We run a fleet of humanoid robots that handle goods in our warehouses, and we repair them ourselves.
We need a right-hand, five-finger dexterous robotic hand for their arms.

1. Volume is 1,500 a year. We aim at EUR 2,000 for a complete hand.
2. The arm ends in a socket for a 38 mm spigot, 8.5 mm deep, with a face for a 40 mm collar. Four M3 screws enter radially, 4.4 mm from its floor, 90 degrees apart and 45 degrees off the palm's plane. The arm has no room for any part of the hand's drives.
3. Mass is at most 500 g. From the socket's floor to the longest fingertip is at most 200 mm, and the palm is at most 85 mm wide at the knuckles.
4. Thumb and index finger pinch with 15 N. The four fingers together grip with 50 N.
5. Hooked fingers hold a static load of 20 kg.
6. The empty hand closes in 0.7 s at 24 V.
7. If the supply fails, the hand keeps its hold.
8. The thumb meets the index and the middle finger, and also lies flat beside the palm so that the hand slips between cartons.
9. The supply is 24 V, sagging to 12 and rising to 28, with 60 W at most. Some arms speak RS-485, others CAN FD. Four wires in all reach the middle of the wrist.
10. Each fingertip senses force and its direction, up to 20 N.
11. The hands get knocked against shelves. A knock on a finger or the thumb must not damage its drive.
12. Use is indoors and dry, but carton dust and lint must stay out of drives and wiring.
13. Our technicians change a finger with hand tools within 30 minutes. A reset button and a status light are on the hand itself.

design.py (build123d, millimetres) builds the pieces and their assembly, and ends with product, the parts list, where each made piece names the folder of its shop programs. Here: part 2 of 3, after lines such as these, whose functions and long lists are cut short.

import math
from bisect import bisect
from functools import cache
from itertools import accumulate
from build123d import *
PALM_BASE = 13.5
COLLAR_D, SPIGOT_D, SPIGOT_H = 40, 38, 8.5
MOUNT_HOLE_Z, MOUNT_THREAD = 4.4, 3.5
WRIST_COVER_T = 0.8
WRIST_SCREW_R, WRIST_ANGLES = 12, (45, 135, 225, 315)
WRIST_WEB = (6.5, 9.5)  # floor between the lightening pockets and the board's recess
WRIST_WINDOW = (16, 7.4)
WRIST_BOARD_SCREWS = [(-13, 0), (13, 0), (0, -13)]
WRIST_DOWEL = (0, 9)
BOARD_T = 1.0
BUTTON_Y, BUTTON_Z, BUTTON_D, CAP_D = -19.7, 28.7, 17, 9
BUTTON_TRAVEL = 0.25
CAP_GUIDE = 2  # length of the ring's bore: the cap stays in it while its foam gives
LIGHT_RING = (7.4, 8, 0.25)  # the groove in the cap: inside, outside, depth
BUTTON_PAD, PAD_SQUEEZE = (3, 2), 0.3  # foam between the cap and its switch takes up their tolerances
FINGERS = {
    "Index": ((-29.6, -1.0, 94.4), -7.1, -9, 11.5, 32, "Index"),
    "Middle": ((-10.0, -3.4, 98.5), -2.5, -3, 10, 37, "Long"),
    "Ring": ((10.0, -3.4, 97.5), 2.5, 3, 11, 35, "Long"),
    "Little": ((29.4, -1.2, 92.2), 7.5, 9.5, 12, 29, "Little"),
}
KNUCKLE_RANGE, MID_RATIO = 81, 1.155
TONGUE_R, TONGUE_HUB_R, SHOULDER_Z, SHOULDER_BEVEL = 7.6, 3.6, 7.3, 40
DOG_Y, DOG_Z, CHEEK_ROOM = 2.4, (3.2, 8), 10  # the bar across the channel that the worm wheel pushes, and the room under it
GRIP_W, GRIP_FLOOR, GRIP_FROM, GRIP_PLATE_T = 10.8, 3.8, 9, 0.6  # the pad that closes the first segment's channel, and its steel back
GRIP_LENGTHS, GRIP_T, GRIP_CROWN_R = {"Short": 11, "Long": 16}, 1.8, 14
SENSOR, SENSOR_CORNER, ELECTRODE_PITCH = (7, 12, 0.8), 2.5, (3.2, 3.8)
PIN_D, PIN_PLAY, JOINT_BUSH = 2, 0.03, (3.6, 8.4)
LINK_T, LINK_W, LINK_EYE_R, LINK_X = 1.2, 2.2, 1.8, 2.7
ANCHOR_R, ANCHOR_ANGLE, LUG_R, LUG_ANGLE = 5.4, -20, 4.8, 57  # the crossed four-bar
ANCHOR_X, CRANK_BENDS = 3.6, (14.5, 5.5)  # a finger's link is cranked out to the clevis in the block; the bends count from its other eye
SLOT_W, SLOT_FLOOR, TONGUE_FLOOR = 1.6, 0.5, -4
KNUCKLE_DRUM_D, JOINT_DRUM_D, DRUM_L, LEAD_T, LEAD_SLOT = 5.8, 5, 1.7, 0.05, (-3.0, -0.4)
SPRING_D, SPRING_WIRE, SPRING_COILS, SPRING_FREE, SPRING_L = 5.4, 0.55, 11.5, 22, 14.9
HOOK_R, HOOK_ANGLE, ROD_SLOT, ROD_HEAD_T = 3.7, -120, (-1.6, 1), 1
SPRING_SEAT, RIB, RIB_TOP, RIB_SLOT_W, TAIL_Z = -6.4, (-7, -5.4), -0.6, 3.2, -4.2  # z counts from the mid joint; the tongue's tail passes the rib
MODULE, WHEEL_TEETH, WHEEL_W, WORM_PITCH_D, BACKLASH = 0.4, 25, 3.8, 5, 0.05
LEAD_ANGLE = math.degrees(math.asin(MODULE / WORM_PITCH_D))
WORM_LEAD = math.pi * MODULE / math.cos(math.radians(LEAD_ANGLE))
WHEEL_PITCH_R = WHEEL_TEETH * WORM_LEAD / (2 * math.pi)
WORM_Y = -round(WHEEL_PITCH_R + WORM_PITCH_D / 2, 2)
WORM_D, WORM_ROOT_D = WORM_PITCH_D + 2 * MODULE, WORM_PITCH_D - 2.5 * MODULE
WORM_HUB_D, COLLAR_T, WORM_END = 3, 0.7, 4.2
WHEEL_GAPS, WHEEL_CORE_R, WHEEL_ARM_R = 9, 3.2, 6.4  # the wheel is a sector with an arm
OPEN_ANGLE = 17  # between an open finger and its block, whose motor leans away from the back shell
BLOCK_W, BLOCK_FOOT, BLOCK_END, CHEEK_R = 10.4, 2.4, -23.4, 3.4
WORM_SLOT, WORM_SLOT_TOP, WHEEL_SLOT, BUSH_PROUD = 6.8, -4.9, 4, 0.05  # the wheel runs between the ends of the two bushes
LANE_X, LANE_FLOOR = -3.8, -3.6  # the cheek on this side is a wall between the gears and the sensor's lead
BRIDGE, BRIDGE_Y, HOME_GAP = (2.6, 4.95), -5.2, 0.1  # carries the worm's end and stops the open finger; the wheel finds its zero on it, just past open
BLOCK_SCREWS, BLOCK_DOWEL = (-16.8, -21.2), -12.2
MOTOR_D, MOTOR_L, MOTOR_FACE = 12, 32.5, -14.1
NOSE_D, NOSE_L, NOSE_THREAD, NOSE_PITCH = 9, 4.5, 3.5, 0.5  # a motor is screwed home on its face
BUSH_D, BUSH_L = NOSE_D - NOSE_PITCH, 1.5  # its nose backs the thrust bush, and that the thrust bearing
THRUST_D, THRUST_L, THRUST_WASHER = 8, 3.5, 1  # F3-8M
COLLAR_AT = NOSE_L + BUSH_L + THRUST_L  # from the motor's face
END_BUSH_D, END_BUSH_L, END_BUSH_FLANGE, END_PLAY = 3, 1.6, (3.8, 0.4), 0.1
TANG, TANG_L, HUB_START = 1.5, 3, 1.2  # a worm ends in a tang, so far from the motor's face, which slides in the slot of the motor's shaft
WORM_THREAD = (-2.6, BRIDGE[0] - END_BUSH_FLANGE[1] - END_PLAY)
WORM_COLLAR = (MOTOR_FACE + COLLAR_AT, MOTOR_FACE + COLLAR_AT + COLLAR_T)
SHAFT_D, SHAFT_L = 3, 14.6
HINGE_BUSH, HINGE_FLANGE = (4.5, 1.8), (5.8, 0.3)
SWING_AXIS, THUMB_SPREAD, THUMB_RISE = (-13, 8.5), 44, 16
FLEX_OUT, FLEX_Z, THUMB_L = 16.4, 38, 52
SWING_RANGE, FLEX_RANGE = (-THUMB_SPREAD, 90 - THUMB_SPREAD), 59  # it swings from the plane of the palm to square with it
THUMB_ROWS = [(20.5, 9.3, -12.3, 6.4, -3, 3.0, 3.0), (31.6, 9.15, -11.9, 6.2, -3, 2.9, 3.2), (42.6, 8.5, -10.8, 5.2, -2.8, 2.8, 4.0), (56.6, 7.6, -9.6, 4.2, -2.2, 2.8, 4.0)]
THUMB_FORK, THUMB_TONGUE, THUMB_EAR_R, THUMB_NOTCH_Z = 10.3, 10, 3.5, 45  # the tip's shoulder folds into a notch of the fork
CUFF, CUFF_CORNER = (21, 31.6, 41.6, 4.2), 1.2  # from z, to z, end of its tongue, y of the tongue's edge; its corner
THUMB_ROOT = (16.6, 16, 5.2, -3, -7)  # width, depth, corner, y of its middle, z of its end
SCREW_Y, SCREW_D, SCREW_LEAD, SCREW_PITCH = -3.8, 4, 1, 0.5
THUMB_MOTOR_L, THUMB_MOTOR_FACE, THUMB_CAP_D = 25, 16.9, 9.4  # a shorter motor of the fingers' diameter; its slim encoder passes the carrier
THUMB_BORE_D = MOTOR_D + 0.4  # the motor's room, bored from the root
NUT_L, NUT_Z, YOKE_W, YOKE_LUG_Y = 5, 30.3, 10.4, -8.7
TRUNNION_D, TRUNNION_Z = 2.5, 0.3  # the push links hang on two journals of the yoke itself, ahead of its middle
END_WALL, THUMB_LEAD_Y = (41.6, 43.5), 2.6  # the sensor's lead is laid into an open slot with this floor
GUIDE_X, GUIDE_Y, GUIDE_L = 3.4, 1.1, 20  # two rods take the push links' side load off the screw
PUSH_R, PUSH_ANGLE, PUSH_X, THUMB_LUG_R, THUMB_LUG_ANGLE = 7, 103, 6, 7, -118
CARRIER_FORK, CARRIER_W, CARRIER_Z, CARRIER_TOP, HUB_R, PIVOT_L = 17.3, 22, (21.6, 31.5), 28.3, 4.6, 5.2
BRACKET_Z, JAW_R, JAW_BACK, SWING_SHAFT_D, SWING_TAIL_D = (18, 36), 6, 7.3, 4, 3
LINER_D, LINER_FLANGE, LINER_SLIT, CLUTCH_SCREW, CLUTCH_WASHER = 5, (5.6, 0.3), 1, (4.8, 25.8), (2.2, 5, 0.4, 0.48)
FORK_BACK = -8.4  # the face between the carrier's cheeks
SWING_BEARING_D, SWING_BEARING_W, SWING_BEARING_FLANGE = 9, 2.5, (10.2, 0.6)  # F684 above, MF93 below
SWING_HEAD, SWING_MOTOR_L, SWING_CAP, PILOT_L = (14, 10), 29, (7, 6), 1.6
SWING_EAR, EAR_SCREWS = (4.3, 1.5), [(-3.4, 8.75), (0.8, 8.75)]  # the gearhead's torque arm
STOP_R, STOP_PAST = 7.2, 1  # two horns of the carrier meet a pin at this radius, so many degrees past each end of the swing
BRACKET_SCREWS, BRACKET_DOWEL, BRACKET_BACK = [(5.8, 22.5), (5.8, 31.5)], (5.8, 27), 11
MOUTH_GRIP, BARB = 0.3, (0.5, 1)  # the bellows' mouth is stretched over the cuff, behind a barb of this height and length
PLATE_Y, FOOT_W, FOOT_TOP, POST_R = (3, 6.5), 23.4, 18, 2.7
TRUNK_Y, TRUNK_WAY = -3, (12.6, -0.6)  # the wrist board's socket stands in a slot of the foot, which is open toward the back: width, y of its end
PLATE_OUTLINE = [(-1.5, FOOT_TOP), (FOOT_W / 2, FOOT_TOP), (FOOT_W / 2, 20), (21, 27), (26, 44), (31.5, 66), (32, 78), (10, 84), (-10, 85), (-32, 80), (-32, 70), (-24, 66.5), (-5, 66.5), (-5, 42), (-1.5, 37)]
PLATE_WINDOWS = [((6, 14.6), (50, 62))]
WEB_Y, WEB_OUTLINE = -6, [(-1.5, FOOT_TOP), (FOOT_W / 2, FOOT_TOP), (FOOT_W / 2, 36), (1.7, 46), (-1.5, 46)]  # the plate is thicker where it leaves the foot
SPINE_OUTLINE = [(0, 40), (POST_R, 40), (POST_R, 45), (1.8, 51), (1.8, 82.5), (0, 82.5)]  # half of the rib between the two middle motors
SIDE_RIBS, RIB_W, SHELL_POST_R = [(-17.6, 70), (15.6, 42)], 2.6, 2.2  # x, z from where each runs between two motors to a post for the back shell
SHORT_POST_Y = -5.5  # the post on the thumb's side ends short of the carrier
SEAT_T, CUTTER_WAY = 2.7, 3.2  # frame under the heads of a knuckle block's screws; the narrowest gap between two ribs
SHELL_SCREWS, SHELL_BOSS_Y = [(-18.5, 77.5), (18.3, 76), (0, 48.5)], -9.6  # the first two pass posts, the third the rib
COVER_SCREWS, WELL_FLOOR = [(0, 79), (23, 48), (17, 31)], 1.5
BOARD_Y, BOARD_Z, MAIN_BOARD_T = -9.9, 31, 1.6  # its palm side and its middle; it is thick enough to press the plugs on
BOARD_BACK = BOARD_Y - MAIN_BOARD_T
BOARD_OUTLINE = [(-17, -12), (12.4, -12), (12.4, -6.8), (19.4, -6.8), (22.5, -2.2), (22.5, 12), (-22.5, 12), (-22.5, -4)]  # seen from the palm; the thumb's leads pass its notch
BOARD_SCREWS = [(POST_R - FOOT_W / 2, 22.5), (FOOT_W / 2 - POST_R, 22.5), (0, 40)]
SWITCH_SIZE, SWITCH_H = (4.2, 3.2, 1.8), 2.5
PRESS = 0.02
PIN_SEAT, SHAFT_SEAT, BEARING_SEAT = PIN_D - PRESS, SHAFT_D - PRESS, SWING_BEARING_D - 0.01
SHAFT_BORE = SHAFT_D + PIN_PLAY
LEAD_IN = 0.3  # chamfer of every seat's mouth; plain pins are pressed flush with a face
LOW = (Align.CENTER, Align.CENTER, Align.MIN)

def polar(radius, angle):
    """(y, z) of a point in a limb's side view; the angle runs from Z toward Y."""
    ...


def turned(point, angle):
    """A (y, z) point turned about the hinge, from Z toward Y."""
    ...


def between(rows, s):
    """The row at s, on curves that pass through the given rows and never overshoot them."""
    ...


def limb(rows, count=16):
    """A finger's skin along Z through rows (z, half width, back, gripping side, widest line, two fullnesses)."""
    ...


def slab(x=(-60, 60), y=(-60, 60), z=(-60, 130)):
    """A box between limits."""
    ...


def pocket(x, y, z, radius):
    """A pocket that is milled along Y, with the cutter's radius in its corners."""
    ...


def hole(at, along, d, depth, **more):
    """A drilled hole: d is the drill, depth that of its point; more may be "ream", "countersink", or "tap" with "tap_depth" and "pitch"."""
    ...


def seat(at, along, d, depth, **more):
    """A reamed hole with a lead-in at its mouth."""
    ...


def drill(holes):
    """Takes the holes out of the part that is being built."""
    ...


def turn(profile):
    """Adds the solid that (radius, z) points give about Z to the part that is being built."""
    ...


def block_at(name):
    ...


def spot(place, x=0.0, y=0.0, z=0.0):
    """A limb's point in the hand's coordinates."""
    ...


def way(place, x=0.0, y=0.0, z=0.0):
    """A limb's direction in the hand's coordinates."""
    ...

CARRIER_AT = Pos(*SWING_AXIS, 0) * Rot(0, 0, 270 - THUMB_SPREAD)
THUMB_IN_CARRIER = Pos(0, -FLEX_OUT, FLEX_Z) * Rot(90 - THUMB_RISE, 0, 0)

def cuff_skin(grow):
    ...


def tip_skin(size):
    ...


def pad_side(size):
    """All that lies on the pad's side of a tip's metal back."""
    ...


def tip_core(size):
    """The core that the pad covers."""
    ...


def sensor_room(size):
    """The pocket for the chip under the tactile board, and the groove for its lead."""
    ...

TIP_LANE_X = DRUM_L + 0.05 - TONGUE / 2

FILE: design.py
# ================================================================ thumb
def thumb_root():
    """The slim end of the thumb, which the cuff and the bellows cover."""
    width, depth, corner, middle, end = THUMB_ROOT
    with BuildPart() as root:
        with BuildSketch(Plane.XY.offset(end)):
            with Locations((0, middle)):
                RectangleRounded(width, depth, corner)
        extrude(amount=CUFF[1] - end)
    return root.part


def cuff_region():
    _, end, tongue, edge = CUFF
    with BuildPart() as region:
        with BuildSketch(Plane.YZ) as side:
            Polygon((-20, 0), (12, 0), (12, tongue), (edge, tongue), (edge, end), (-20, end), align=None)
            fillet(side.vertices().sort_by_distance((edge, end, 0))[0], CUFF_CORNER)
        extrude(amount=14, both=True)
    return region.part


def motor_seat(y, face):
    """The thread for a gearmotor's nose; behind it the thrust bush and the thrust bearing slide in."""
    return hole((0, y, face), (0, 0, 1), BUSH_D - 0.2, COLLAR_AT + 4.2, ream=BUSH_D, tap=NOSE_D, tap_depth=NOSE_THREAD + 0.9, pitch=NOSE_PITCH, countersink=NOSE_D + 0.1)


THUMB_CHANNEL, PUSH_FLOOR = PUSH_X + SLOT_W / 2, -4.25  # half its width; the floor of the push links' slots
NUT_STOP = NUT_Z - NUT_L / 2 - HOME_GAP  # the flat face on which the yoke finds its zero
THUMB_HOLES = [seat((-THUMB_ROOT[0] / 2, 0, 0), (1, 0, 0), SHAFT_SEAT, 19), seat((-between(THUMB_ROWS, THUMB_L)[1], 0, THUMB_L), (1, 0, 0), PIN_SEAT, 18),
               hole((9, YOKE_LUG_Y, NUT_Z), (-1, 0, 0), 2.2, 8),  # the link's pin goes in here, under the cuff
               motor_seat(SCREW_Y, THUMB_MOTOR_FACE), seat((0, SCREW_Y, END_WALL[0]), (0, 0, 1), END_BUSH_D, 3.6),
               *(hole((side * GUIDE_X, GUIDE_Y, END_WALL[1] + 2), (0, 0, -1), 3, 2.9) for side in (-1, 1)),  # lead-ins, through the fork's round corners
               *(hole((side * GUIDE_X, GUIDE_Y, END_WALL[1]), (0, 0, -1), 1.8, GUIDE_L + 1.2, ream=PIN_SEAT) for side in (-1, 1))]


def make_thumb_segment(holes=THUMB_HOLES, bored=True):
    """The thumb's long segment: a channel for its motor, screw and links."""
    wide, boss, wall, rim = THUMB_CHANNEL, THUMB_MOTOR_FACE, NUT_STOP, GUIDE_Y + 1.9
    with BuildPart() as outline:
        with BuildSketch(Plane.YZ):
            Polygon((-14, -3), (-9, THUMB_ROOT[4]), (0, THUMB_ROOT[4]), (rim, -3), (rim, CUFF[1]), (CUFF[3], CUFF[1]), (CUFF[3], CUFF[2]),
                    (7, CUFF[2]), (THUMB_EAR_R, THUMB_NOTCH_Z), (THUMB_EAR_R, THUMB_L), (0, THUMB_L), (-2.4, THUMB_L + 2.5), (-7, THUMB_L - 0.2), (-14, THUMB_L - 1.8), align=None)
            with Locations((0, THUMB_L)):
                Circle(THUMB_EAR_R)
        extrude(amount=11, both=True)
        add(cuff_region() & slab(y=(rim, 20), z=(CUFF[1], CUFF[2] - 1)), mode=Mode.SUBTRACT)
    with BuildPart() as thumb:
        add(limb(THUMB_ROWS, 8))
        add(slab(z=(0, CUFF[1])), mode=Mode.SUBTRACT)
        add(thumb_root())
        add(outline.part, mode=Mode.INTERSECT)
        rooms = [pocket((-5.3, 5.3), (SCREW_Y - 5.2, 9), (-12, boss), 1.6), pocket((-wide, wide), (-7.4, 9), (2.7, boss), 1.6),  # motor
                 *(slab((x - SLOT_W / 2, x + SLOT_W / 2), (PUSH_FLOOR, 9), (6, wall + 3)) for x in (-PUSH_X, PUSH_X)),  # push links
                 pocket((-wide, wide), (-7.9, 9), (wall, END_WALL[0]), 1.6),  # nut
                 pocket((-3.3, 3.3), (YOKE_LUG_Y - 2, -7), (wall, END_WALL[0]), 1.6), pocket((-3.3, 3.3), (-16, -7), (wall - 1.7, CUFF[1]), 1.6),  # its lug
                 pocket((-3.3, 3.3), (-16, -6.2), (35, THUMB_L + 6), 1.6),  # the tip's link
                 slab((-SLOT_W / 2, SLOT_W / 2), (THUMB_LEAD_Y, 9), (END_WALL[0] - 1, END_WALL[1] + 1)),  # the sensor's lead
                 pocket((-THUMB_FORK / 2, THUMB_FORK / 2), (-7.7, 9), (END_WALL[1], THUMB_L + 9), 1.6)]
        for room in rooms:
            add(room, mode=Mode.SUBTRACT)
        if bored:
            with BuildSketch(Plane.XY.offset(boss)):
                with Locations((0, SCREW_Y)):
                    Circle(THUMB_BORE_D / 2)
            extrude(amount=THUMB_ROOT[4] - boss, mode=Mode.SUBTRACT)
        drill(holes)
    return thumb.part


def make_cuff():
    """The thumb's rubber cuff, with the tongue that closes its channel and the barb for the bellows."""
    with BuildPart() as cuff:
        add(limb(THUMB_ROWS, 8))
        add(cuff_skin(BARB[0]) & slab(z=(0, CUFF[0] + BARB[1])))
        add(cuff_region(), mode=Mode.INTERSECT)
        add(slab(z=(0, CUFF[0])), mode=Mode.SUBTRACT)
        add(thumb_root(), mode=Mode.SUBTRACT)
        add(slab((-THUMB_CHANNEL, THUMB_CHANNEL), (-20, CUFF[3]), (CUFF[1], CUFF[2])), mode=Mode.SUBTRACT)
    return cuff.part


THUMB_LUG = polar(THUMB_LUG_R, THUMB_LUG_ANGLE)
THUMB_TIP_HOLES = [seat((-THUMB_TONGUE / 2, 0, 0), (1, 0, 0), JOINT_BUSH[0], 13), seat((2.9, *THUMB_LUG), (-1, 0, 0), PIN_SEAT, 8.4)]


def make_thumb_tip(holes=THUMB_TIP_HOLES):
    r = THUMB_EAR_R + 0.25
    with BuildPart() as outline:
        with BuildSketch(Plane.YZ):
            with BuildLine():
                Polyline(polar(r, 42), (8, 0.5), (8, 30), (-14, 30), (-14, -1.55), (-7.1, 0.05), polar(r, -42))
                ThreePointArc(polar(r, -42), polar(r, 0), polar(r, 42))
            make_face()
        extrude(amount=10, both=True)
        with BuildSketch(Plane.YZ):  # tongue
            Circle(TONGUE_HUB_R)
            Polygon((TONGUE_HUB_R, 0), (7, 1.2), (7, 6), (-7.4, 6), (-7.4, 0), align=None)
        extrude(amount=THUMB_TONGUE / 2, both=True)
        with BuildSketch(Plane.YZ):  # lug for the link
            with Locations(THUMB_LUG):
                Circle(2.1)
            Polygon((THUMB_LUG[0] - 1.8, THUMB_LUG[1] - 1.05), (THUMB_LUG[0] + 0.6, THUMB_LUG[1] - 2), (0, -TONGUE_HUB_R), (0, 3), (-11.8, 3), align=None)
        extrude(amount=2.9, both=True)
    with BuildPart() as tip:
        add(outline.part)
        add(pad_side("Thumb").cut(tip_core("Thumb")), mode=Mode.SUBTRACT)
        add(pocket((-SLOT_W / 2, SLOT_W / 2), (-14, THUMB_LUG[0] + 2.1), (-9, THUMB_LUG[1] + 2.7), 1), mode=Mode.SUBTRACT)
        add(pocket(LEAD_SLOT, (TONGUE_HUB_R - 0.7, 9), (-9, 6), 1.3), mode=Mode.SUBTRACT)
        for room in sensor_room("Thumb"):
            add(room, mode=Mode.SUBTRACT)
        drill(holes)
        add(tip_skin("Thumb"), mode=Mode.INTERSECT)
    return tip.part


# ================================================================ wrist and button
def on_circle(radius, angle):
    return radius * math.cos(math.radians(angle)), radius * math.sin(math.radians(angle))


MOUNT_HOLES = [hole((*on_circle(SPIGOT_D / 2, a), MOUNT_HOLE_Z), on_circle(-1, a) + (0,), 2.5, 6.6, tap=3, tap_depth=MOUNT_THREAD) for a in WRIST_ANGLES]
FLANGE_HOLES = [*(hole((*on_circle(WRIST_SCREW_R, a), WRIST_COVER_T), (0, 0, 1), 3.4, 14.5, countersink=7.5) for a in WRIST_ANGLES),
                *(hole((*p, WRIST_WEB[1]), (0, 0, -1), 1.6, 4.5, tap=2, tap_depth=3.4) for p in WRIST_BOARD_SCREWS),
                seat((*WRIST_DOWEL, PALM_BASE), (0, 0, -1), PIN_SEAT, 4.4)]
FLANGE_PROFILE = [(0, WRIST_COVER_T), (SPIGOT_D / 2 - 0.2, WRIST_COVER_T), (SPIGOT_D / 2, WRIST_COVER_T + 0.2), (SPIGOT_D / 2, SPIGOT_H), (COLLAR_D / 2 - 0.3, SPIGOT_H),
                  (COLLAR_D / 2, SPIGOT_H + 0.3), (COLLAR_D / 2, PALM_BASE - 0.4), (COLLAR_D / 2 - 0.4, PALM_BASE), (0, PALM_BASE)]


def wrist_cross(play):
    """The outline of the wrist board, between the four screws."""
    arm, stem, wide = 16 + play, 5 + play, 5.5 + play
    with BuildSketch() as cross:
        Polygon((-arm, wide), (-arm, -wide), (-stem, -wide), (-stem, -arm), (stem, -arm), (stem, -wide), (arm, -wide), (arm, wide), align=None)
        fillet(cross.vertices(), 2.5)
    return cross.sketch


def wrist_window():
    """The opening for the terminal and the bus switch."""
    with BuildSketch() as window:
        RectangleRounded(*WRIST_WINDOW, 1.6)
        with Locations((0, -5)):
            RectangleRounded(8.4, 10.6, 1.6)
    return window.sketch


def make_flange(holes=FLANGE_HOLES + MOUNT_HOLES):
    with BuildPart() as flange:
        turn(FLANGE_PROFILE)
        with BuildSketch() as pockets:  # between the four spokes
            Circle(SPIGOT_D / 2 - 2)
            Rectangle(WRIST_WINDOW[0] + 3, WRIST_WINDOW[1] + 2, mode=Mode.SUBTRACT)
            for angle in WRIST_ANGLES[:2]:
                Rectangle(SPIGOT_D, 8.6, rotation=angle, mode=Mode.SUBTRACT)
            fillet(pockets.vertices(), 1.6)
        extrude(amount=WRIST_WEB[0], mode=Mode.SUBTRACT)
        extrude(wrist_window(), amount=PALM_BASE, mode=Mode.SUBTRACT)
        extrude(Pos(0, 0, WRIST_WEB[1]) * wrist_cross(0.3), amount=5, mode=Mode.SUBTRACT)
        drill(holes)
    return flange.part

def make_wrist_cover():
    with BuildPart() as cover:
        with BuildSketch():
            Circle(SPIGOT_D / 2 - 0.2)
            RectangleRounded(*WRIST_WINDOW, 1.6, mode=Mode.SUBTRACT)
            with PolarLocations(WRIST_SCREW_R, 4, WRIST_ANGLES[0]):
                Circle(2.9, mode=Mode.SUBTRACT)
        extrude(amount=WRIST_COVER_T)
    return cover.part


BUTTON_AT = Pos(0, BUTTON_Y, BUTTON_Z) * Rot(-90, 0, 0)  # Z runs into the hand
STEM_L = BOARD_BACK - SWITCH_H - BUTTON_Y - BUTTON_PAD[1] * (1 - PAD_SQUEEZE)
RING_PROFILE = [(CAP_D / 2 + 0.2, 0), (BUTTON_D / 2 - 0.4, 0), (BUTTON_D / 2 - 0.05, 0.3), (BUTTON_D / 2 - 0.05, 2.9), (BUTTON_D / 2 - 1.2, 2.9), (BUTTON_D / 2 - 1.3, CAP_GUIDE), (CAP_D / 2 + 0.2, CAP_GUIDE)]
CAP_PROFILE = [(0, 0), (LIGHT_RING[0] / 2, 0), (sum(LIGHT_RING[:2]) / 4, LIGHT_RING[2]), (LIGHT_RING[1] / 2, 0), (CAP_D / 2 - 0.3, 0),
               (CAP_D / 2, 0.3), (CAP_D / 2, CAP_GUIDE), (CAP_D / 2 + 1.2, CAP_GUIDE), (CAP_D / 2 + 1.2, CAP_GUIDE + 1.1), (CAP_D / 2 - 1.1, CAP_GUIDE + 1.1),
               (CAP_D / 2 - 1.2, 1.2), (1.1, 1.2), (1, STEM_L), (0, STEM_L)]


def make_button_ring():
    with BuildPart() as part:
        turn(RING_PROFILE)
    return part.part


def make_button_cap():
    """Of smoked plastic, through which the status light shines."""
    with BuildPart() as part:
        turn(CAP_PROFILE)
    return part.part


def make_button_pad():
    """At its free thickness; the stem and the plunger sink into it alike."""
    with BuildPart() as pad:
        Cylinder(BUTTON_PAD[0] / 2, BUTTON_PAD[1], align=LOW)
    return pad.part


def make_switch_body():
    with BuildPart() as body:
        Box(*SWITCH_SIZE, align=LOW)
        with Locations((0, 0, 0.8)):
            Cylinder(1.05, 2, align=LOW, mode=Mode.SUBTRACT)
    return body.part


def make_switch_plunger():
    with BuildPart() as plunger:
        turn([(0, 0.8 + BUTTON_TRAVEL), (1, 0.8 + BUTTON_TRAVEL), (1, SWITCH_H), (0, SWITCH_H)])
    return plunger.part


# ================================================================ knuckle drive
def anchor_in_block():
    """(y, z) of the coupling link's fixed pin in a knuckle block."""
    return polar(ANCHOR_R, ANCHOR_ANGLE)


CLEVIS_FLOOR = round(anchor_in_block()[0] - LINK_EYE_R - 0.25, 1)
BLOCK_HOLES = [seat((LANE_X, 0, 0), (1, 0, 0), HINGE_BUSH[0], 4.5), seat((BLOCK_W / 2, 0, 0), (-1, 0, 0), HINGE_BUSH[0], 5.8),
               hole((BLOCK_W / 2, *anchor_in_block()), (-1, 0, 0), 1.8, 5, ream=PIN_SEAT, countersink=PIN_D + 0.2),
               motor_seat(WORM_Y, MOTOR_FACE), seat((0, WORM_Y, BRIDGE[0]), (0, 0, 1), END_BUSH_D, 4), seat((0, BLOCK_FOOT, BLOCK_DOWEL), (0, -1, 0), PIN_SEAT, 4.6),
               *(hole((0, BLOCK_FOOT, z), (0, -1, 0), 1.6, 5.5, tap=2, tap_depth=4.2) for z in BLOCK_SCREWS)]


def make_block(holes=BLOCK_HOLES):
    """The worm box of one finger: two cheeks with the knuckle's bushes, on whose shoulders the closed finger stops, a clevis for the link, a boss for the motor and a foot."""
    ay, az = anchor_in_block()
    shoulder = [turned((y, DOG_Z[0]), OPEN_ANGLE + KNUCKLE_RANGE + 0.5) for y in (4.8, 0.8)]
    with BuildPart() as block:
        with BuildSketch(Plane.YZ):
            Circle(CHEEK_R)
            with Locations((ay, az)):
                Circle(1.9)
            Polygon((BLOCK_FOOT, BLOCK_END), (BLOCK_FOOT, -10), (-0.8, -9), (-0.8, -5.7), *shoulder, (2.3, 2.4), (ay + 1.3, az + 1.38), (ay - 1.1, az + 1.54), (-5.6, BRIDGE[1]), (WORM_Y, BRIDGE[1]),
                    (WORM_Y, MOTOR_FACE), (-0.9, MOTOR_FACE), (-0.9, BLOCK_END), align=None)
        extrude(amount=BLOCK_W / 2, both=True)
        with BuildSketch(Plane.XY.offset(-5.5)):  # the cheeks taper to pass the bezel
            Polygon((BLOCK_W / 2, -4.8), (BLOCK_W / 2 - 1.2, WORM_Y - 0.2), (BLOCK_W / 2, WORM_Y - 0.2), align=None)
            mirror(about=Plane.YZ)
        extrude(amount=12, mode=Mode.SUBTRACT)
        with Locations((0, WORM_Y, 0)):
            turn([(0, MOTOR_FACE), (BLOCK_W / 2 - 0.01, MOTOR_FACE), (BLOCK_W / 2 - 0.01, -9), (4.9, -5.8), (0, -5.8)])
            turn([(0, BRIDGE[0]), (2.2, BRIDGE[0]), (2.1, WORM_END), (0, WORM_END)])
        for room in (pocket((-WORM_SLOT / 2, WORM_SLOT / 2), (-14, WORM_SLOT_TOP), (-5.8, BRIDGE[0]), 1.6),
                     pocket((-WHEEL_SLOT / 2, WHEEL_SLOT / 2), (BRIDGE_Y, 9), (-6.6, 12), 1.6),
                     pocket((ANCHOR_X - SLOT_W / 2, ANCHOR_X + SLOT_W / 2), (CLEVIS_FLOOR, 9), (az - LINK_EYE_R - 0.35, 12), 1),  # the link's clevis
                     slab((-9, LANE_X), (LANE_FLOOR, 9), (BLOCK_END - 2, 12)), slab((-9, 0), (BRIDGE_Y, 9), (CHEEK_R + 0.1, 12))):  # the lane of the sensor's lead
            add(room, mode=Mode.SUBTRACT)
        drill(holes)
    return block.part


def drive_end(face):
    """The hub and thrust collar of a worm or screw whose motor's face lies at that z."""
    low, top = face + HUB_START, face + COLLAR_AT
    hub = (WORM_HUB_D - 0.01) / 2
    return [(0, low), (hub - LEAD_IN, low), (hub, low + LEAD_IN), (hub, top), (WORM_D / 2, top), (WORM_D / 2, top + COLLAR_T)]


def cut_tang(face):
    for side in (-1, 1):
        add(slab((-4, 4), sorted((side * TANG / 2, side * 4)), (face, face + HUB_START + TANG_L)), mode=Mode.SUBTRACT)


def cut_helix(groove, lead, start, turns):
    """Cuts a right-hand groove of that (radius, z) section, turn by turn."""
    section = Face(Wire.make_polygon([(r, 0, z) for r, z in groove]))
    coil = Solid.sweep(section, Wire([Edge.make_helix(lead, lead, groove[0][0])]), is_frenet=True)
    for k in range(turns):
        add(Pos(0, 0, start + k * lead) * coil, mode=Mode.SUBTRACT)


JOURNAL_R = (PIN_D - 0.04) / 2
WORM_NECK_R = WORM_ROOT_D / 2 - 0.1
WORM_CHAMFER, WORM_NOSE = WORM_D / 2 - WORM_NECK_R, 0.8
WORM_BLANK = [(WORM_NECK_R, WORM_THREAD[0]), (WORM_D / 2, WORM_THREAD[0] + WORM_CHAMFER), (WORM_D / 2, WORM_THREAD[1] - WORM_NOSE), (WORM_D / 2 - WORM_NOSE, WORM_THREAD[1])]
WORM_JOURNAL = [(JOURNAL_R, WORM_THREAD[1]), (JOURNAL_R, WORM_END - LEAD_IN), (JOURNAL_R - LEAD_IN, WORM_END)]
WORM_TIP = WORM_LEAD / 2 - 2 * 1.25 * MODULE * math.tan(math.radians(20)) + BACKLASH / 2  # width of the groove at its root


def make_worm():
    """One start, right hand; its groove passes +X at z = 0."""
    out = WORM_D / 2 + 0.05
    wide = WORM_TIP / 2 + (out - WORM_ROOT_D / 2) * math.tan(math.radians(20))
    with BuildPart() as thread:
        turn([(0, WORM_THREAD[0] - 2.5), (WORM_D / 2, WORM_THREAD[0] - 2.5), (WORM_D / 2, WORM_THREAD[1] + 3.5), (0, WORM_THREAD[1] + 3.5)])
        cut_helix([(WORM_ROOT_D / 2, -WORM_TIP / 2), (out, -wide), (out, wide), (WORM_ROOT_D / 2, WORM_TIP / 2)], WORM_LEAD, -3 * WORM_LEAD, 6)
        add(make_turned([(0, WORM_THREAD[0]), WORM_BLANK[0], (WORM_D / 2 + 0.5, WORM_BLANK[1][1] + 0.5), (WORM_D / 2 + 0.5, WORM_BLANK[2][1] - 0.5), WORM_BLANK[3], (0, WORM_THREAD[1])]), mode=Mode.INTERSECT)
    with BuildPart() as worm:
        turn([*drive_end(MOTOR_FACE), (WORM_NECK_R, WORM_COLLAR[1]), WORM_BLANK[0], (JOURNAL_R, WORM_THREAD[0]), *WORM_JOURNAL, (0, WORM_END)])
        add(thread.part)
        cut_tang(MOTOR_FACE)
    return worm.part


WHEEL_R, WHEEL_ROOT_R = WHEEL_PITCH_R + MODULE, WHEEL_PITCH_R - 1.25 * MODULE
GAP_ANGLES = [90 + OPEN_ANGLE + (k - 1) * 360 / WHEEL_TEETH for k in range(WHEEL_GAPS)]  # the second one meshes when the finger is open
THROAT_R, GAP_FLOOR, CROWNING = 3, 0.4, 0.012
ARM_Y = DOG_Y - 0.05  # the face that pushes the finger; its tolerance comes off the arm


def gap_flank():
    """(radius, half width) along one side of a tooth gap, from its floor up the involute and on past the tip."""
    base = WHEEL_PITCH_R * math.cos(math.radians(20))
    involute = lambda r: math.tan(a := math.acos(base / r)) - a
    half = lambda r: (WORM_LEAD + BACKLASH) / 4 / WHEEL_PITCH_R - involute(WHEEL_PITCH_R) + involute(r)
    flank = [(r * math.cos(half(r)), r * math.sin(half(r))) for r in (base + (WHEEL_R + 0.2 - base) * k / 5 for k in range(6))]
    return [(WHEEL_ROOT_R, GAP_FLOOR / 2), (WHEEL_ROOT_R + 0.12, flank[0][1] - 0.01), *flank]


def tooth_gap():
    """A gap toward +X. It wraps the worm, so that the flanks bear across the face, and leans by the lead angle. A disc cutter gashes it in place of a hob"""
    floor, heel, *flank = gap_flank()
    sections = []
    for z in (k * (WHEEL_W / 2 + 0.3) / 4 for k in range(-4, 5)):
        rise = THROAT_R - math.sqrt(THROAT_R ** 2 - z ** 2)
        low, high = ([Vector(r + rise, side * (half + CROWNING * z * z), z) for r, half in (floor, heel, *flank)] for side in (-1, 1))
        sections.append(Wire([*Wire.make_polygon([*low[2::-1], *high[:3]], close=False).edges(), Edge.make_spline(high[2:]), Edge.make_line(high[-1], low[-1]), Edge.make_spline(low[:1:-1])]))
    return Rot(-LEAD_ANGLE, 0, 0) * Solid.make_loft(sections)


def make_wheel(teeth=True):
    """Case-hardened like its worm, and run in with it. It turns freely on the knuckle's shaft. One face of its arm pushes the finger's dog, the other finds the zero on the block's bridge."""
    def side_view(y, z):
        return z, -y

    end, home = GAP_ANGLES[-1] + 2, [side_view(*turned((BRIDGE_Y + HOME_GAP, z), -OPEN_ANGLE)) for z in (0, 9)]
    with BuildPart() as wheel:
        with BuildSketch() as outline:
            Circle(WHEEL_ARM_R)
            Polygon(side_view(ARM_Y, 0), side_view(ARM_Y, 12), *home[::-1], mode=Mode.INTERSECT, align=None)
            Circle(WHEEL_CORE_R)
            with BuildSketch(mode=Mode.PRIVATE) as sector:
                Circle(WHEEL_R)
                Polygon((0, 0), (12, 0), (12, 12), (-12, 12), on_circle(12, end), mode=Mode.INTERSECT, align=None)
            add(sector.sketch)
            fillet(outline.vertices().filter_by(lambda v: abs(math.hypot(v.X, v.Y) - WHEEL_CORE_R) < 0.01), 1.55)
        extrude(amount=WHEEL_W / 2, both=True)
        if teeth:
            gap = tooth_gap()
            add([Rot(0, 0, angle) * gap for angle in GAP_ANGLES], mode=Mode.SUBTRACT)
        drill([seat((0, 0, WHEEL_W / 2), (0, 0, -1), SHAFT_BORE, WHEEL_W + 2)])
    return wheel.part


def chamfered(d, length, edge=LEAD_IN, bore=0.0):
    """The profile of a pin or bush that stands on z = 0."""
    return [(bore / 2, 0), (d / 2 - edge, 0), (d / 2, edge), (d / 2, length - edge), (d / 2 - edge, length), (bore / 2, length)]


def flanged(d, length, flange, bore):
    """The profile of a bush that is pressed in up to its flange, which lies under z = 0."""
    r, rim = (d + PRESS) / 2, flange[0] / 2
    return [(bore / 2, -flange[1]), (rim, -flange[1]), (rim, 0), (r, 0), (r, length - LEAD_IN), (r - 0.15, length), (bore / 2, length)]


SHAFT_PROFILE = chamfered(SHAFT_D, SHAFT_L)
PIN_PROFILES = {"Stub pin": chamfered(PIN_D, (BLOCK_W - WHEEL_SLOT) / 2, 0.1), "Anchor pin": chamfered(PIN_D, CARRIER_W), "Thumb pivot": chamfered(SHAFT_D, PIVOT_L)}  # no dowel is sold in these lengths
THRUST_BUSH_PROFILE = chamfered(BUSH_D - PIN_PLAY, BUSH_L, LEAD_IN, WORM_HUB_D + PRESS)
JOINT_BUSH_PROFILE = chamfered(JOINT_BUSH[0] + PRESS, JOINT_BUSH[1], LEAD_IN, PIN_D + PIN_PLAY)
SPACER_PROFILE = chamfered(3.6, 2 * PUSH_X - LINK_T - 0.1, 0.2, PIN_D + 0.1)
END_BUSH_PROFILE = flanged(END_BUSH_D, END_BUSH_L, END_BUSH_FLANGE, PIN_D)
HINGE_BUSH_PROFILE = flanged(*HINGE_BUSH, HINGE_FLANGE, SHAFT_BORE)
KNUCKLE_BUSH_PROFILE = flanged(HINGE_BUSH[0], (BLOCK_W - WHEEL_SLOT) / 2 + BUSH_PROUD, HINGE_FLANGE, SHAFT_BORE)
KNUCKLE_DRUM_PROFILE = flanged(HINGE_BUSH[0], -LANE_X - WHEEL_SLOT / 2 + BUSH_PROUD, (KNUCKLE_DRUM_D, DRUM_L), SHAFT_BORE)
JOINT_DRUM_PROFILE = flanged(JOINT_BUSH[0], JOINT_BUSH[1] / 2 - TIP_LANE_X, (JOINT_DRUM_D, DRUM_L), PIN_D + PIN_PLAY)
LINER_PROFILE = flanged(LINER_D - PRESS, CARRIER_Z[1] - CARRIER_Z[0] - LINER_FLANGE[1], LINER_FLANGE, SWING_SHAFT_D + 0.01)


def make_turned(profile):
    with BuildPart() as part:
        turn(profile)
    return part.part


def make_thrust_bush():
    return make_turned(THRUST_BUSH_PROFILE)


def make_end_bush():
    return make_turned(END_BUSH_PROFILE)


def make_joint_bush():
    return make_turned(JOINT_BUSH_PROFILE)


def make_spacer():
    return make_turned(SPACER_PROFILE)


def make_hinge_bush():
    return make_turned(HINGE_BUSH_PROFILE)


def make_knuckle_bush():
    return make_turned(KNUCKLE_BUSH_PROFILE)


def make_knuckle_drum():
    """A knuckle's second bush; the sensor's lead rolls on its long flange."""
    return make_turned(KNUCKLE_DRUM_PROFILE)


def make_joint_drum():
    """A mid joint's bush; the sensor's lead rolls on its long flange."""
    return make_turned(JOINT_DRUM_PROFILE)


def make_liner():
    """The swing clutch's lining; it also spaces the inner rings of the two bearings."""
    with BuildPart() as liner:
        turn(LINER_PROFILE)
        add(slab((0, LINER_D), (-LINER_SLIT / 2, LINER_SLIT / 2), (-1, 12)), mode=Mode.SUBTRACT)
    return liner.part


def make_pin(name):
    return make_turned(PIN_PROFILES[name])


def make_shaft():
    """The knuckle shaft carries no torque: it is pressed into the finger's ears, and slides through both bushes and the wheel."""
    return make_turned(SHAFT_PROFILE)


def make_spring():
    r = SPRING_D / 2
    return make_turned([(r - SPRING_WIRE, 0), (r, 0), (r, SPRING_L), (r - SPRING_WIRE, SPRING_L)])


ROD_PIN = polar(HOOK_R, HOOK_ANGLE)
ROD_L = ROD_PIN[1] - SPRING_SEAT + SPRING_L  # from its eye to its head


def make_spring_rod():
    """Its stem centres the spring, which goes on over the eye; its notch passes the joint's drum as the finger shuts."""
    notch = on_circle(HOOK_R, 35)
    with BuildPart() as rod:
        with BuildSketch():
            Polygon((0, -LINK_EYE_R), (ROD_L, -LINK_EYE_R), (ROD_L, LINK_EYE_R), (notch[0], LINK_EYE_R), (notch[0], 1), (0, 1), align=None)
            Circle(LINK_EYE_R)
            with Locations((ROD_L + ROD_HEAD_T / 2, 0)):
                RectangleRounded(ROD_HEAD_T, SPRING_D, 0.3)
            with Locations(notch):
                Circle(HOOK_R - LINK_EYE_R + 0.02, mode=Mode.SUBTRACT)
            Circle((PIN_D + PIN_PLAY) / 2, mode=Mode.SUBTRACT)
        extrude(amount=LINK_T)
    return rod.part


def flat_link(points, heel=None, last_eye=(PIN_D, LINK_EYE_R), depth=LINK_T):
    """A link along (x, y) points, with an eye at each end; a heel is an arc of three points, measured from the last eye."""
    with BuildPart() as link:
        with BuildSketch(Plane.XY.offset(LINK_T - depth)) as outline:
            for a, b in zip(points, points[1:]):
                with Locations(((a[0] + b[0]) / 2, (a[1] + b[1]) / 2)):
                    SlotCenterToCenter(math.dist(a, b), LINK_W, rotation=math.degrees(math.atan2(b[1] - a[1], b[0] - a[0])))
            if heel:
                arc = [(points[-1][0] + x, y) for x, y in heel]
                with BuildLine():
                    ThreePointArc(*arc)
                    Polyline(arc[-1], (arc[-1][0], 0), points[-2], arc[0])
                make_face()
                fillet(outline.vertices().sort_by_distance((*arc[-1], 0))[0], LINK_W / 2)
            for point, (pin, radius) in ((points[0], (PIN_D, LINK_EYE_R)), (points[-1], last_eye)):
                with Locations(point):
                    Circle(radius)
                    Circle((pin + PIN_PLAY) / 2, mode=Mode.SUBTRACT)
        extrude(amount=depth)
    return link.part


def link_pins(name):
    """(y, z) of a coupling link's two pins in its first segment."""
    y, z = polar(LUG_R, LUG_ANGLE)
    return turned(anchor_in_block(), -OPEN_ANGLE), (y, z + FINGERS[name][4])


PUSH_PINS = polar(PUSH_R, PUSH_ANGLE), (SCREW_Y, NUT_Z + TRUNNION_Z)
TIP_LINK_PINS = (YOKE_LUG_Y, NUT_Z), (THUMB_LUG[0], THUMB_L + THUMB_LUG[1])
LINK_LINES = {**{name: [(0, 0), (3.6, 0.8), (math.dist(*link_pins(name)), 0)] for name in FINGERS},  # its knee passes the block's cheek
              "Push": [(0, 0), (math.dist(*PUSH_PINS) - 3, -0.6), (math.dist(*PUSH_PINS), 0)],  # its knee passes the floor of its slot
              "Thumb": [(0, 0), (math.dist(*TIP_LINK_PINS) - 2.8, 1.5), (math.dist(*TIP_LINK_PINS), 0)]}  # its knee passes the screw's end wall
THUMB_HEEL = [(-10.5, 1), (-4.5, 4.4), (1.4, 5.4)]  # stands out of the thumb's back, behind the end joint


PUSH_EYE, CRANK, CRANK_R = (TRUNNION_D, 2.1), ANCHOR_X - LINK_X, 2.4  # pin and radius of a push link's last eye; a finger link's offset, and the radius of its bends
CRANK_ANGLE = math.degrees(math.atan2(CRANK, CRANK_BENDS[0] - CRANK_BENDS[1]))


def make_link(name):
    if name == "Push":
        return flat_link(LINK_LINES[name], last_eye=PUSH_EYE)
    if name == "Thumb":
        return flat_link(LINK_LINES[name], THUMB_HEEL)
    length, skew = LINK_LINES[name][-1][0], LINK_T * math.tan(math.radians(CRANK_ANGLE / 2))
    under = [(-3, 0), (length - CRANK_BENDS[0], 0), (length - CRANK_BENDS[1], -CRANK), (length + 3, -CRANK)]
    with BuildPart() as link:
        with BuildSketch(Plane.XZ):
            Polygon(*under, *((x + skew, z + LINK_T) for x, z in under[::-1]), align=None)
        extrude(amount=3, both=True)
        add(flat_link(LINK_LINES[name], depth=LINK_T + CRANK), mode=Mode.INTERSECT)
    return link.part


def make_grip_plate(size):
    """It bridges the channel under the grip pad, which is moulded on through its holes."""
    with BuildPart() as plate:
        with BuildSketch():
            RectangleRounded(GRIP_W - 0.2, GRIP_LENGTHS[size] - 0.2, 1.9)
            with GridLocations(0, GRIP_LENGTHS[size] / 2, 1, 2):
                Circle(1, mode=Mode.SUBTRACT)
        extrude(amount=GRIP_PLATE_T)
    return plate.part


def make_grip(size):
    """The pad on the gripping side of a first segment."""
    with BuildPart() as grip:
        with BuildSketch(Plane.XY.offset(GRIP_PLATE_T)):
            RectangleRounded(GRIP_W - 0.2, GRIP_LENGTHS[size] - 0.2, 1.9)
        extrude(amount=GRIP_T + 1)
        with Locations(Pos(0, 0, GRIP_PLATE_T + GRIP_T - GRIP_CROWN_R) * Rot(90, 0, 0)):
            Cylinder(GRIP_CROWN_R, 30, mode=Mode.INTERSECT)
        fillet(grip.faces().sort_by(Axis.Z)[-1].edges(), 0.6)
        with GridLocations(0, GRIP_LENGTHS[size] / 2, 1, 2):
            Cylinder(1, GRIP_PLATE_T, align=LOW)
    return grip.part


# ================================================================ thumb drive
YOKE_HOLES = [hole((0, 0, -NUT_L / 2), (0, 0, 1), SCREW_D - SCREW_PITCH, 8.5, tap=SCREW_D, tap_depth=6.2, pitch=SCREW_PITCH, countersink=SCREW_D + 0.4),
              hole((3.1, YOKE_LUG_Y - SCREW_Y, 0), (-1, 0, 0), 1.8, 8.5, ream=PIN_SEAT),
              *(seat((side * GUIDE_X, GUIDE_Y - SCREW_Y, NUT_L / 2), (0, 0, -1), PIN_D + PIN_PLAY, 7) for side in (-1, 1))]
TRUNNION_END = PUSH_X + LINK_T / 2 + 0.1


def make_yoke(holes=YOKE_HOLES):
    """The lead screw's nut: it slides on the two guide rods, and carries the push links on its trunnions and the tip's link in a clevis."""
    lug, top = YOKE_LUG_Y - SCREW_Y, GUIDE_Y - SCREW_Y + 1.8
    with BuildPart() as yoke:
        with BuildSketch():
            with Locations((0, (top - 3.8) / 2)):
                RectangleRounded(YOKE_W, top + 3.8, 1.8)
            with Locations((0, lug + 0.8)):
                RectangleRounded(6.2, 5.2, 0.8)
            with Locations((0, lug - 1.3)):
                SlotCenterToCenter(5.4, SLOT_W, rotation=90, mode=Mode.SUBTRACT)
        extrude(amount=NUT_L / 2, both=True)
        with Locations(along_x(-TRUNNION_END, 0, TRUNNION_Z)):
            turn(chamfered(TRUNNION_D, 2 * TRUNNION_END, 0.1))
        drill(holes)
    return yoke.part


PUSH_IN_CARRIER = spot(THUMB_IN_CARRIER, 0, *PUSH_PINS[0])[1:]
CLUTCH_BORE = seat((0, 0, CARRIER_Z[0] + LINER_FLANGE[1]), (0, 0, 1), LINER_D, 12)
CLUTCH_AT = (CLUTCH_SCREW[0], FORK_BACK, CLUTCH_SCREW[1])
CARRIER_HOLES = [*(hole((side * CARRIER_W / 2, -FLEX_OUT, FLEX_Z), (-side, 0, 0), HINGE_BUSH[0] - 0.2, 5, ream=HINGE_BUSH[0]) for side in (-1, 1)),
                 *(seat((side * CARRIER_W / 2, *PUSH_IN_CARRIER), (-side, 0, 0), PIN_SEAT, 4.2) for side in (-1, 1)),
                 CLUTCH_BORE, hole(CLUTCH_AT, (0, 1, 0), 2.2, -FORK_BACK - 0.2), hole((CLUTCH_AT[0], 0, CLUTCH_AT[2]), (0, 1, 0), 1.6, 6, tap=2, tap_depth=4.8)]


def make_carrier(holes=CARRIER_HOLES):
    """Swings with the motor's shaft, which its slit hub clamps; its fork carries the thumb and anchors the push links, and its two horns meet the stop pin."""
    low, top = CARRIER_Z[0] + LINER_FLANGE[1], CARRIER_TOP
    py, pz = PUSH_IN_CARRIER
    horn = [turned((PIN_D / 2, r), (SWING_RANGE[1] - SWING_RANGE[0]) / 2 + STOP_PAST) for r in (STOP_R + 1, 3)]
    with BuildPart() as carrier:
        with BuildSketch(Plane.YZ) as cheek:
            with Locations((-FLEX_OUT, FLEX_Z)):
                Circle(4.8)
            with Locations(PUSH_IN_CARRIER):
                Circle(2.2)
            Polygon((-6.4, low), (-6.4, top), (py + 2.1, pz + 0.6), (py - 1.1, pz + 1.9), (-FLEX_OUT - 2.6, FLEX_Z + 4), (-FLEX_OUT - 2.6, FLEX_Z - 4), (-10.6, top), (-7.4, low), align=None)
            fillet(cheek.vertices().sort_by_distance((-10.6, top, 0))[0], 5)
        extrude(amount=CARRIER_W / 2, both=True)
        with BuildSketch():
            with Locations((0, FORK_BACK - 15)):
                RectangleRounded(CARRIER_FORK, 30, 1.6)
        extrude(amount=60, mode=Mode.SUBTRACT)
        add(slab((-CARRIER_FORK / 2, CARRIER_FORK / 2), (-30, 0), (top, 60)), mode=Mode.SUBTRACT)
        with BuildSketch(Plane.XY.offset(low)):
            Circle(HUB_R)
            Polygon((0, -7), (CARRIER_W / 2, -7), (CARRIER_W / 2, -4.5), *horn, (0, 0), align=None)
            mirror(about=Plane.YZ)
        extrude(amount=top - low)
        with BuildSketch(Plane.XZ):  # narrow below, like the bellows
            Polygon((6.5, low), (CARRIER_W / 2, low), (CARRIER_W / 2, low + 4.5), align=None)
            mirror(about=Plane.YZ)
        extrude(amount=20, both=True, mode=Mode.SUBTRACT)
        turn([(0, low), (3.6, low), (3.6, CARRIER_Z[1] - 0.3), (0, CARRIER_Z[1] - 0.3)])
        with BuildSketch():  # the clutch's slit
            with Locations((CARRIER_W / 2, -SLOT_W / 2)):
                SlotCenterToCenter(CARRIER_W, SLOT_W)
        extrude(amount=CARRIER_Z[1], mode=Mode.SUBTRACT)
        drill(holes)
    return carrier.part


JAW_GAP = (CARRIER_Z[0] - SWING_BEARING_FLANGE[1], CARRIER_Z[1] + SWING_BEARING_FLANGE[1])
STOP_PIN = spot(CARRIER_AT * Rot(0, 0, -sum(SWING_RANGE) / 2), 0, STOP_R)[:2]
BRACKET_HOLES = [seat((*SWING_AXIS, BRACKET_Z[1]), (0, 0, -1), BEARING_SEAT, 22), seat((*STOP_PIN, BRACKET_Z[0]), (0, 0, 1), PIN_SEAT, 20),
                 *(hole((*p, BRACKET_Z[1]), (0, 0, -1), 1.6, 6.2, tap=2, tap_depth=4.8) for p in EAR_SCREWS),
                 *(hole((x, PLATE_Y[1], z), (0, 1, 0), 3.2, 6) for x, z in BRACKET_SCREWS), seat((BRACKET_DOWEL[0], PLATE_Y[1], BRACKET_DOWEL[1]), (0, 1, 0), PIN_D + PIN_PLAY, 6.5)]


def make_bracket(holes=BRACKET_HOLES):
    """Two jaws with the swing bearings and the stop pin; the upper one holds the motor. It stands on the frame's foot, and a dowel locates it."""
    x, y = SWING_AXIS
    with BuildPart() as bracket:
        with BuildSketch(Plane.XY.offset(BRACKET_Z[0])) as outline:
            with Locations(SWING_AXIS):
                Circle(JAW_R)
            Polygon((x - 4.1, y - 4.38), (x - 1, y - JAW_BACK), (-6.8, y - JAW_BACK), (-2.8, PLATE_Y[1]), (9.5, PLATE_Y[1]), (9.5, BRACKET_BACK), (0.5, BRACKET_BACK), (x + 1.7, y + 5.75), align=None)
            fillet(outline.vertices().filter_by(lambda v: -3 < v.X < 1), 2)
        extrude(amount=BRACKET_Z[1] - BRACKET_Z[0])
        add(pocket((-30, 2.2), (0, 20), JAW_GAP, 3.1), mode=Mode.SUBTRACT)
        drill(holes)
    return bracket.part

# ================================================================ frame and boards
FRAME_HOLES = [*(hole((*on_circle(WRIST_SCREW_R, a), PALM_BASE), (0, 0, 1), 2.5, 7, tap=3, tap_depth=5.4) for a in WRIST_ANGLES),
               seat((*WRIST_DOWEL, PALM_BASE), (0, 0, 1), PIN_D + PIN_PLAY, 6.5), seat((BRACKET_DOWEL[0], PLATE_Y[1], BRACKET_DOWEL[1]), (0, -1, 0), PIN_SEAT, 4.6),
               *(hole((x, PLATE_Y[1], z), (0, -1, 0), 2.2, PLATE_Y[1] - SHELL_BOSS_Y + 1) for x, z in SHELL_SCREWS),
               *(hole((x, PLATE_Y[1], z), (0, -1, 0), 1.6, 5.8, tap=2, tap_depth=4.4) for x, z in COVER_SCREWS),
               *(hole((x, PLATE_Y[1], z), (0, -1, 0), 2.5, 6.4, tap=3, tap_depth=4.8) for x, z in BRACKET_SCREWS),
               *(hole((x, BOARD_Y, z), (0, 1, 0), 1.6, 7.2, tap=2, tap_depth=5.4) for x, z in BOARD_SCREWS),
               *(hole(spot(block_at(name), 0, BLOCK_FOOT + SEAT_T, z), way(block_at(name), y=-1), 2.2, SEAT_T + 1.2) for name in FINGERS for z in BLOCK_SCREWS),
               *(seat(spot(block_at(name), 0, BLOCK_FOOT, BLOCK_DOWEL), way(block_at(name), y=1), PIN_D + PIN_PLAY, SEAT_T + 1.6) for name in FINGERS)]


def seat_plan(name, half, z, y, radius):
    """An upright prism between those y, over that stretch of a knuckle block's foot."""
    x0, _, z0 = spot(block_at(name), 0, BLOCK_FOOT + SEAT_T / 2)
    return Pos(x0, 0, z0) * Rot(0, FINGERS[name][1], 0) * pocket((-half, half), y, z, radius)


def make_frame(holes=FRAME_HOLES):
    """The palm's backbone: a foot on the wrist, a ribbed plate, four slanted seats for the knuckle blocks, and posts for the board and the back shell."""
    with BuildPart() as frame:
        with BuildSketch(Plane.XZ.offset(-PLATE_Y[1])) as plate:
            Polygon(*PLATE_OUTLINE, align=None)
            fillet(plate.vertices().filter_by(lambda v: v.Y > 30), 3.2)
        extrude(amount=PLATE_Y[1] - PLATE_Y[0])
        with BuildSketch(Plane.XZ.offset(-PLATE_Y[1])) as web:
            Polygon(*WEB_OUTLINE, align=None)
            fillet(web.vertices().group_by(Axis.X)[-1].sort_by(Axis.Y)[-1], 5)
        extrude(amount=PLATE_Y[1] - WEB_Y)
        for x, z in PLATE_WINDOWS:
            add(pocket(x, (0, 9), z, 4.2), mode=Mode.SUBTRACT)
        for name in FINGERS:
            add(seat_plan(name, 4.8, (BLOCK_END - 1.6, BLOCK_DOWEL + 2.6), (-3, PLATE_Y[1]), 2))
            add(seat_plan(name, 7, (BLOCK_END - 2, 0), (-4, PLATE_Y[1]), 1.6) & block_at(name) * slab(y=(-20, BLOCK_FOOT)), mode=Mode.SUBTRACT)
            add(seat_plan(name, 3.6, (BLOCK_SCREWS[1] - 2.8, -6), (0, 9), 3.2) & block_at(name) * slab(y=(BLOCK_FOOT + SEAT_T, 20)), mode=Mode.SUBTRACT)
        with BuildSketch(Plane.XZ.offset(-PLATE_Y[0])):  # the seats leave room for the cutter round the posts and the spine
            with Locations(*SHELL_SCREWS[:2]):
                Circle(SHELL_POST_R + CUTTER_WAY)
            for start, post in zip(SIDE_RIBS, SHELL_SCREWS):
                SlotArc(Edge.make_line(tuple(Vector(post) + (Vector(start) - Vector(post)).normalized() * 7.5), post), RIB_W + 2 * CUTTER_WAY)
            half, end = SPINE_OUTLINE[-2]
            with Locations((0, end - 8)):
                RectangleRounded(2 * (half + CUTTER_WAY), 2 * (8 + CUTTER_WAY), 1.6 + CUTTER_WAY)
        extrude(amount=10, mode=Mode.SUBTRACT)
        with BuildSketch(Plane.XZ.offset(-PLATE_Y[1])) as spine:
            Polygon(*SPINE_OUTLINE, align=None)
            mirror(about=Plane.YZ)
            fillet(spine.vertices().group_by(Axis.Y)[-1], 1.6)
        extrude(amount=PLATE_Y[1] - SHELL_BOSS_Y)
        with BuildSketch(Plane.XZ.offset(-PLATE_Y[1])):
            for start, post in zip(SIDE_RIBS, SHELL_SCREWS):
                with BuildLine() as rib:
                    Line(start, post)
                SlotArc(rib.line.edge(), RIB_W)
        extrude(amount=PLATE_Y[1] - WEB_Y)
        with Locations(*[Pos(x, PLATE_Y[1], z) * Rot(90, 0, 0) for x, z in SHELL_SCREWS[:2]]):
            Cylinder(SHELL_POST_R, PLATE_Y[1] - SHELL_BOSS_Y, align=LOW)
        with Locations((0, 0, PALM_BASE)):
            Box(FOOT_W, FOOT_W, FOOT_TOP - PALM_BASE, align=LOW)
        for (x, z), (low, front) in zip(BOARD_SCREWS, ((PALM_BASE, SHORT_POST_Y), (PALM_BASE, PLATE_Y[1]), (BOARD_SCREWS[2][1] - POST_R, PLATE_Y[1]))):
            add(pocket((x - POST_R, x + POST_R), (BOARD_Y, front), (low, z + POST_R), 2))
        add(pocket((-TRUNK_WAY[0] / 2, TRUNK_WAY[0] / 2), (-20, TRUNK_WAY[1]), (0, FOOT_TOP + 4), 2.1), mode=Mode.SUBTRACT)
        drill(holes)
    return frame.part


MAIN_BOARD_AT = Pos(0, BOARD_BACK, BOARD_Z) * Rot(90, 180, 0)  # its top faces the palm
WRIST_BOARD_AT = Pos(0, 0, WRIST_WEB[1])


def bare_board(outline, screws, thickness=BOARD_T):
    with BuildPart() as board:
        with BuildSketch():
            add(outline)
            if screws:
                with Locations(*screws):
                    Circle(1.1, mode=Mode.SUBTRACT)
        extrude(amount=thickness)
    return board.part


def on_board(x, z):
    """A place in the hand, in the main board's coordinates."""
    return -x, z - BOARD_Z


def make_main_board():
    with BuildSketch() as outline:
        Polygon(*BOARD_OUTLINE, align=None)
        fillet(outline.vertices(), 1)
    return bare_board(outline.sketch, [on_board(x, z) for x, z in BOARD_SCREWS], MAIN_BOARD_T)


def make_wrist_board():
    return bare_board(wrist_cross(0), WRIST_BOARD_SCREWS)


def make_tactile_board():
    with BuildSketch() as outline:
        RectangleRounded(*SENSOR[:2], SENSOR_CORNER)
    return bare_board(outline.sketch, [], SENSOR[2])


# ================================================================ bought parts
def motor_case(d, length, head, cap):
    """The profile of encoder cap, coreless motor and planetary head, up to the face at z = 0; head and cap are diameter and length."""
    r, end = d / 2, cap[1] - length
    return [(0, -length), (cap[0] / 2 - 0.4, -length), (cap[0] / 2, 0.4 - length), (cap[0] / 2, end), (r, end), (r, -head[1] - 0.3), (r - 0.3, -head[1]), (head[0] / 2, 0.3 - head[1]), (head[0] / 2, 0)]


COUPLING_R = 2.5


def make_gearmotor(length, cap_d=MOTOR_D - 0.6):
    """Its threaded nose holds the slotted output shaft, and backs the thrust bush."""
    r, bore = BUSH_D / 2 - 0.1, COUPLING_R + 0.05
    return make_turned([*motor_case(MOTOR_D, length, (MOTOR_D, 0.3 * length), (cap_d, 2.5)), (NOSE_D / 2, 0), (NOSE_D / 2, NOSE_THREAD), (r, NOSE_THREAD), (r, NOSE_L), (bore, NOSE_L), (bore, -2), (0, -2)])


SWING_MOTOR_AT = Pos(*SWING_AXIS, BRACKET_Z[1]) * Rot(180, 0, 0)


def make_swing_motor():
    """Its pilot shares a bore with the swing bearings, and its arm takes the torque; its slim encoder leaves room for the middle fingertip."""
    r, bore = BEARING_SEAT / 2 - 0.01, SWING_SHAFT_D / 2 + 0.05
    screws = [(x - SWING_AXIS[0], SWING_AXIS[1] - y) for x, y in EAR_SCREWS]
    with BuildPart() as motor:
        turn([*motor_case(MOTOR_D, SWING_MOTOR_L, SWING_HEAD, SWING_CAP), (r, 0), (r, PILOT_L - 0.3), (r - 0.3, PILOT_L), (bore, PILOT_L), (bore, -4), (0, -4)])
        with BuildSketch():
            SlotCenterPoint(screws[0], screws[1], SWING_EAR[0])
            with Locations(*screws):
                Circle(1.05, mode=Mode.SUBTRACT)
        extrude(amount=-SWING_EAR[1])
    return motor.part


def make_motor_shaft():
    """A gearmotor's output, with the slot that drives a worm or screw."""
    tip = HUB_START + TANG_L - 0.2
    with BuildPart() as shaft:
        turn([(0, -1.95), (COUPLING_R, -1.95), (COUPLING_R, tip), (0, tip)])
        add(slab(y=(-TANG / 2 - 0.02, TANG / 2 + 0.02), z=(HUB_START - 0.3, 20)), mode=Mode.SUBTRACT)
    return shaft.part


def make_swing_shaft():
    """Round, hardened and ground; its tail runs in the lower bearing."""
    r, tail, length, step = SWING_SHAFT_D / 2, SWING_TAIL_D / 2, BRACKET_Z[1] - BRACKET_Z[0] - 0.6, BRACKET_Z[1] - CARRIER_Z[0] - 0.2
    return make_turned([(0, -3.95), (r, -3.95), (r, step - LEAD_IN), (tail, step), (tail, length - LEAD_IN), (tail - LEAD_IN, length), (0, length)])


RACE_R = 2.8


def make_outer_ring():
    """A flanged ball bearing's outer ring; balls and cage are drawn as part of it, simplified. The flange stands on z = 0."""
    r, inner, width, (rim, thick) = SWING_BEARING_D / 2, RACE_R + 0.03, SWING_BEARING_W, SWING_BEARING_FLANGE
    return make_turned([(inner, 0.2), (r - 0.7, 0.2), (r - 0.7, 0), (rim / 2, 0), (rim / 2, thick), (r, thick), (r, width - 0.15), (r - 0.15, width), (r - 0.7, width), (r - 0.7, width - 0.2),
                        (inner, width - 0.2), (inner, width * 0.7), (inner + 0.25, width * 0.7), (inner + 0.25, width * 0.3), (inner, width * 0.3)])


def make_inner_ring(bore):
    r, width = RACE_R, SWING_BEARING_W
    return make_turned([(bore / 2, 0), (r, 0), (r, width * 0.3 + 0.02), (r + 0.25, width * 0.3 + 0.02), (r + 0.25, width * 0.7 - 0.02), (r, width * 0.7 - 0.02), (r, width), (bore / 2, width)])


def make_thrust_race():
    """The thrust bearing's fixed washer; balls and cage are drawn as part of it."""
    r, bore, top = THRUST_D / 2, WORM_HUB_D / 2 + 0.1, THRUST_L - THRUST_WASHER
    return make_turned([(bore, 0), (r, 0), (r, THRUST_WASHER), (r - 0.5, THRUST_WASHER), (r - 0.5, top), (bore + 0.4, top), (bore + 0.4, THRUST_WASHER), (bore, THRUST_WASHER)])


def make_thrust_washer():
    return make_turned([(r / 2, z) for r, z in ((WORM_HUB_D, THRUST_L - THRUST_WASHER), (THRUST_D, THRUST_L - THRUST_WASHER), (THRUST_D, THRUST_L), (WORM_HUB_D, THRUST_L))])
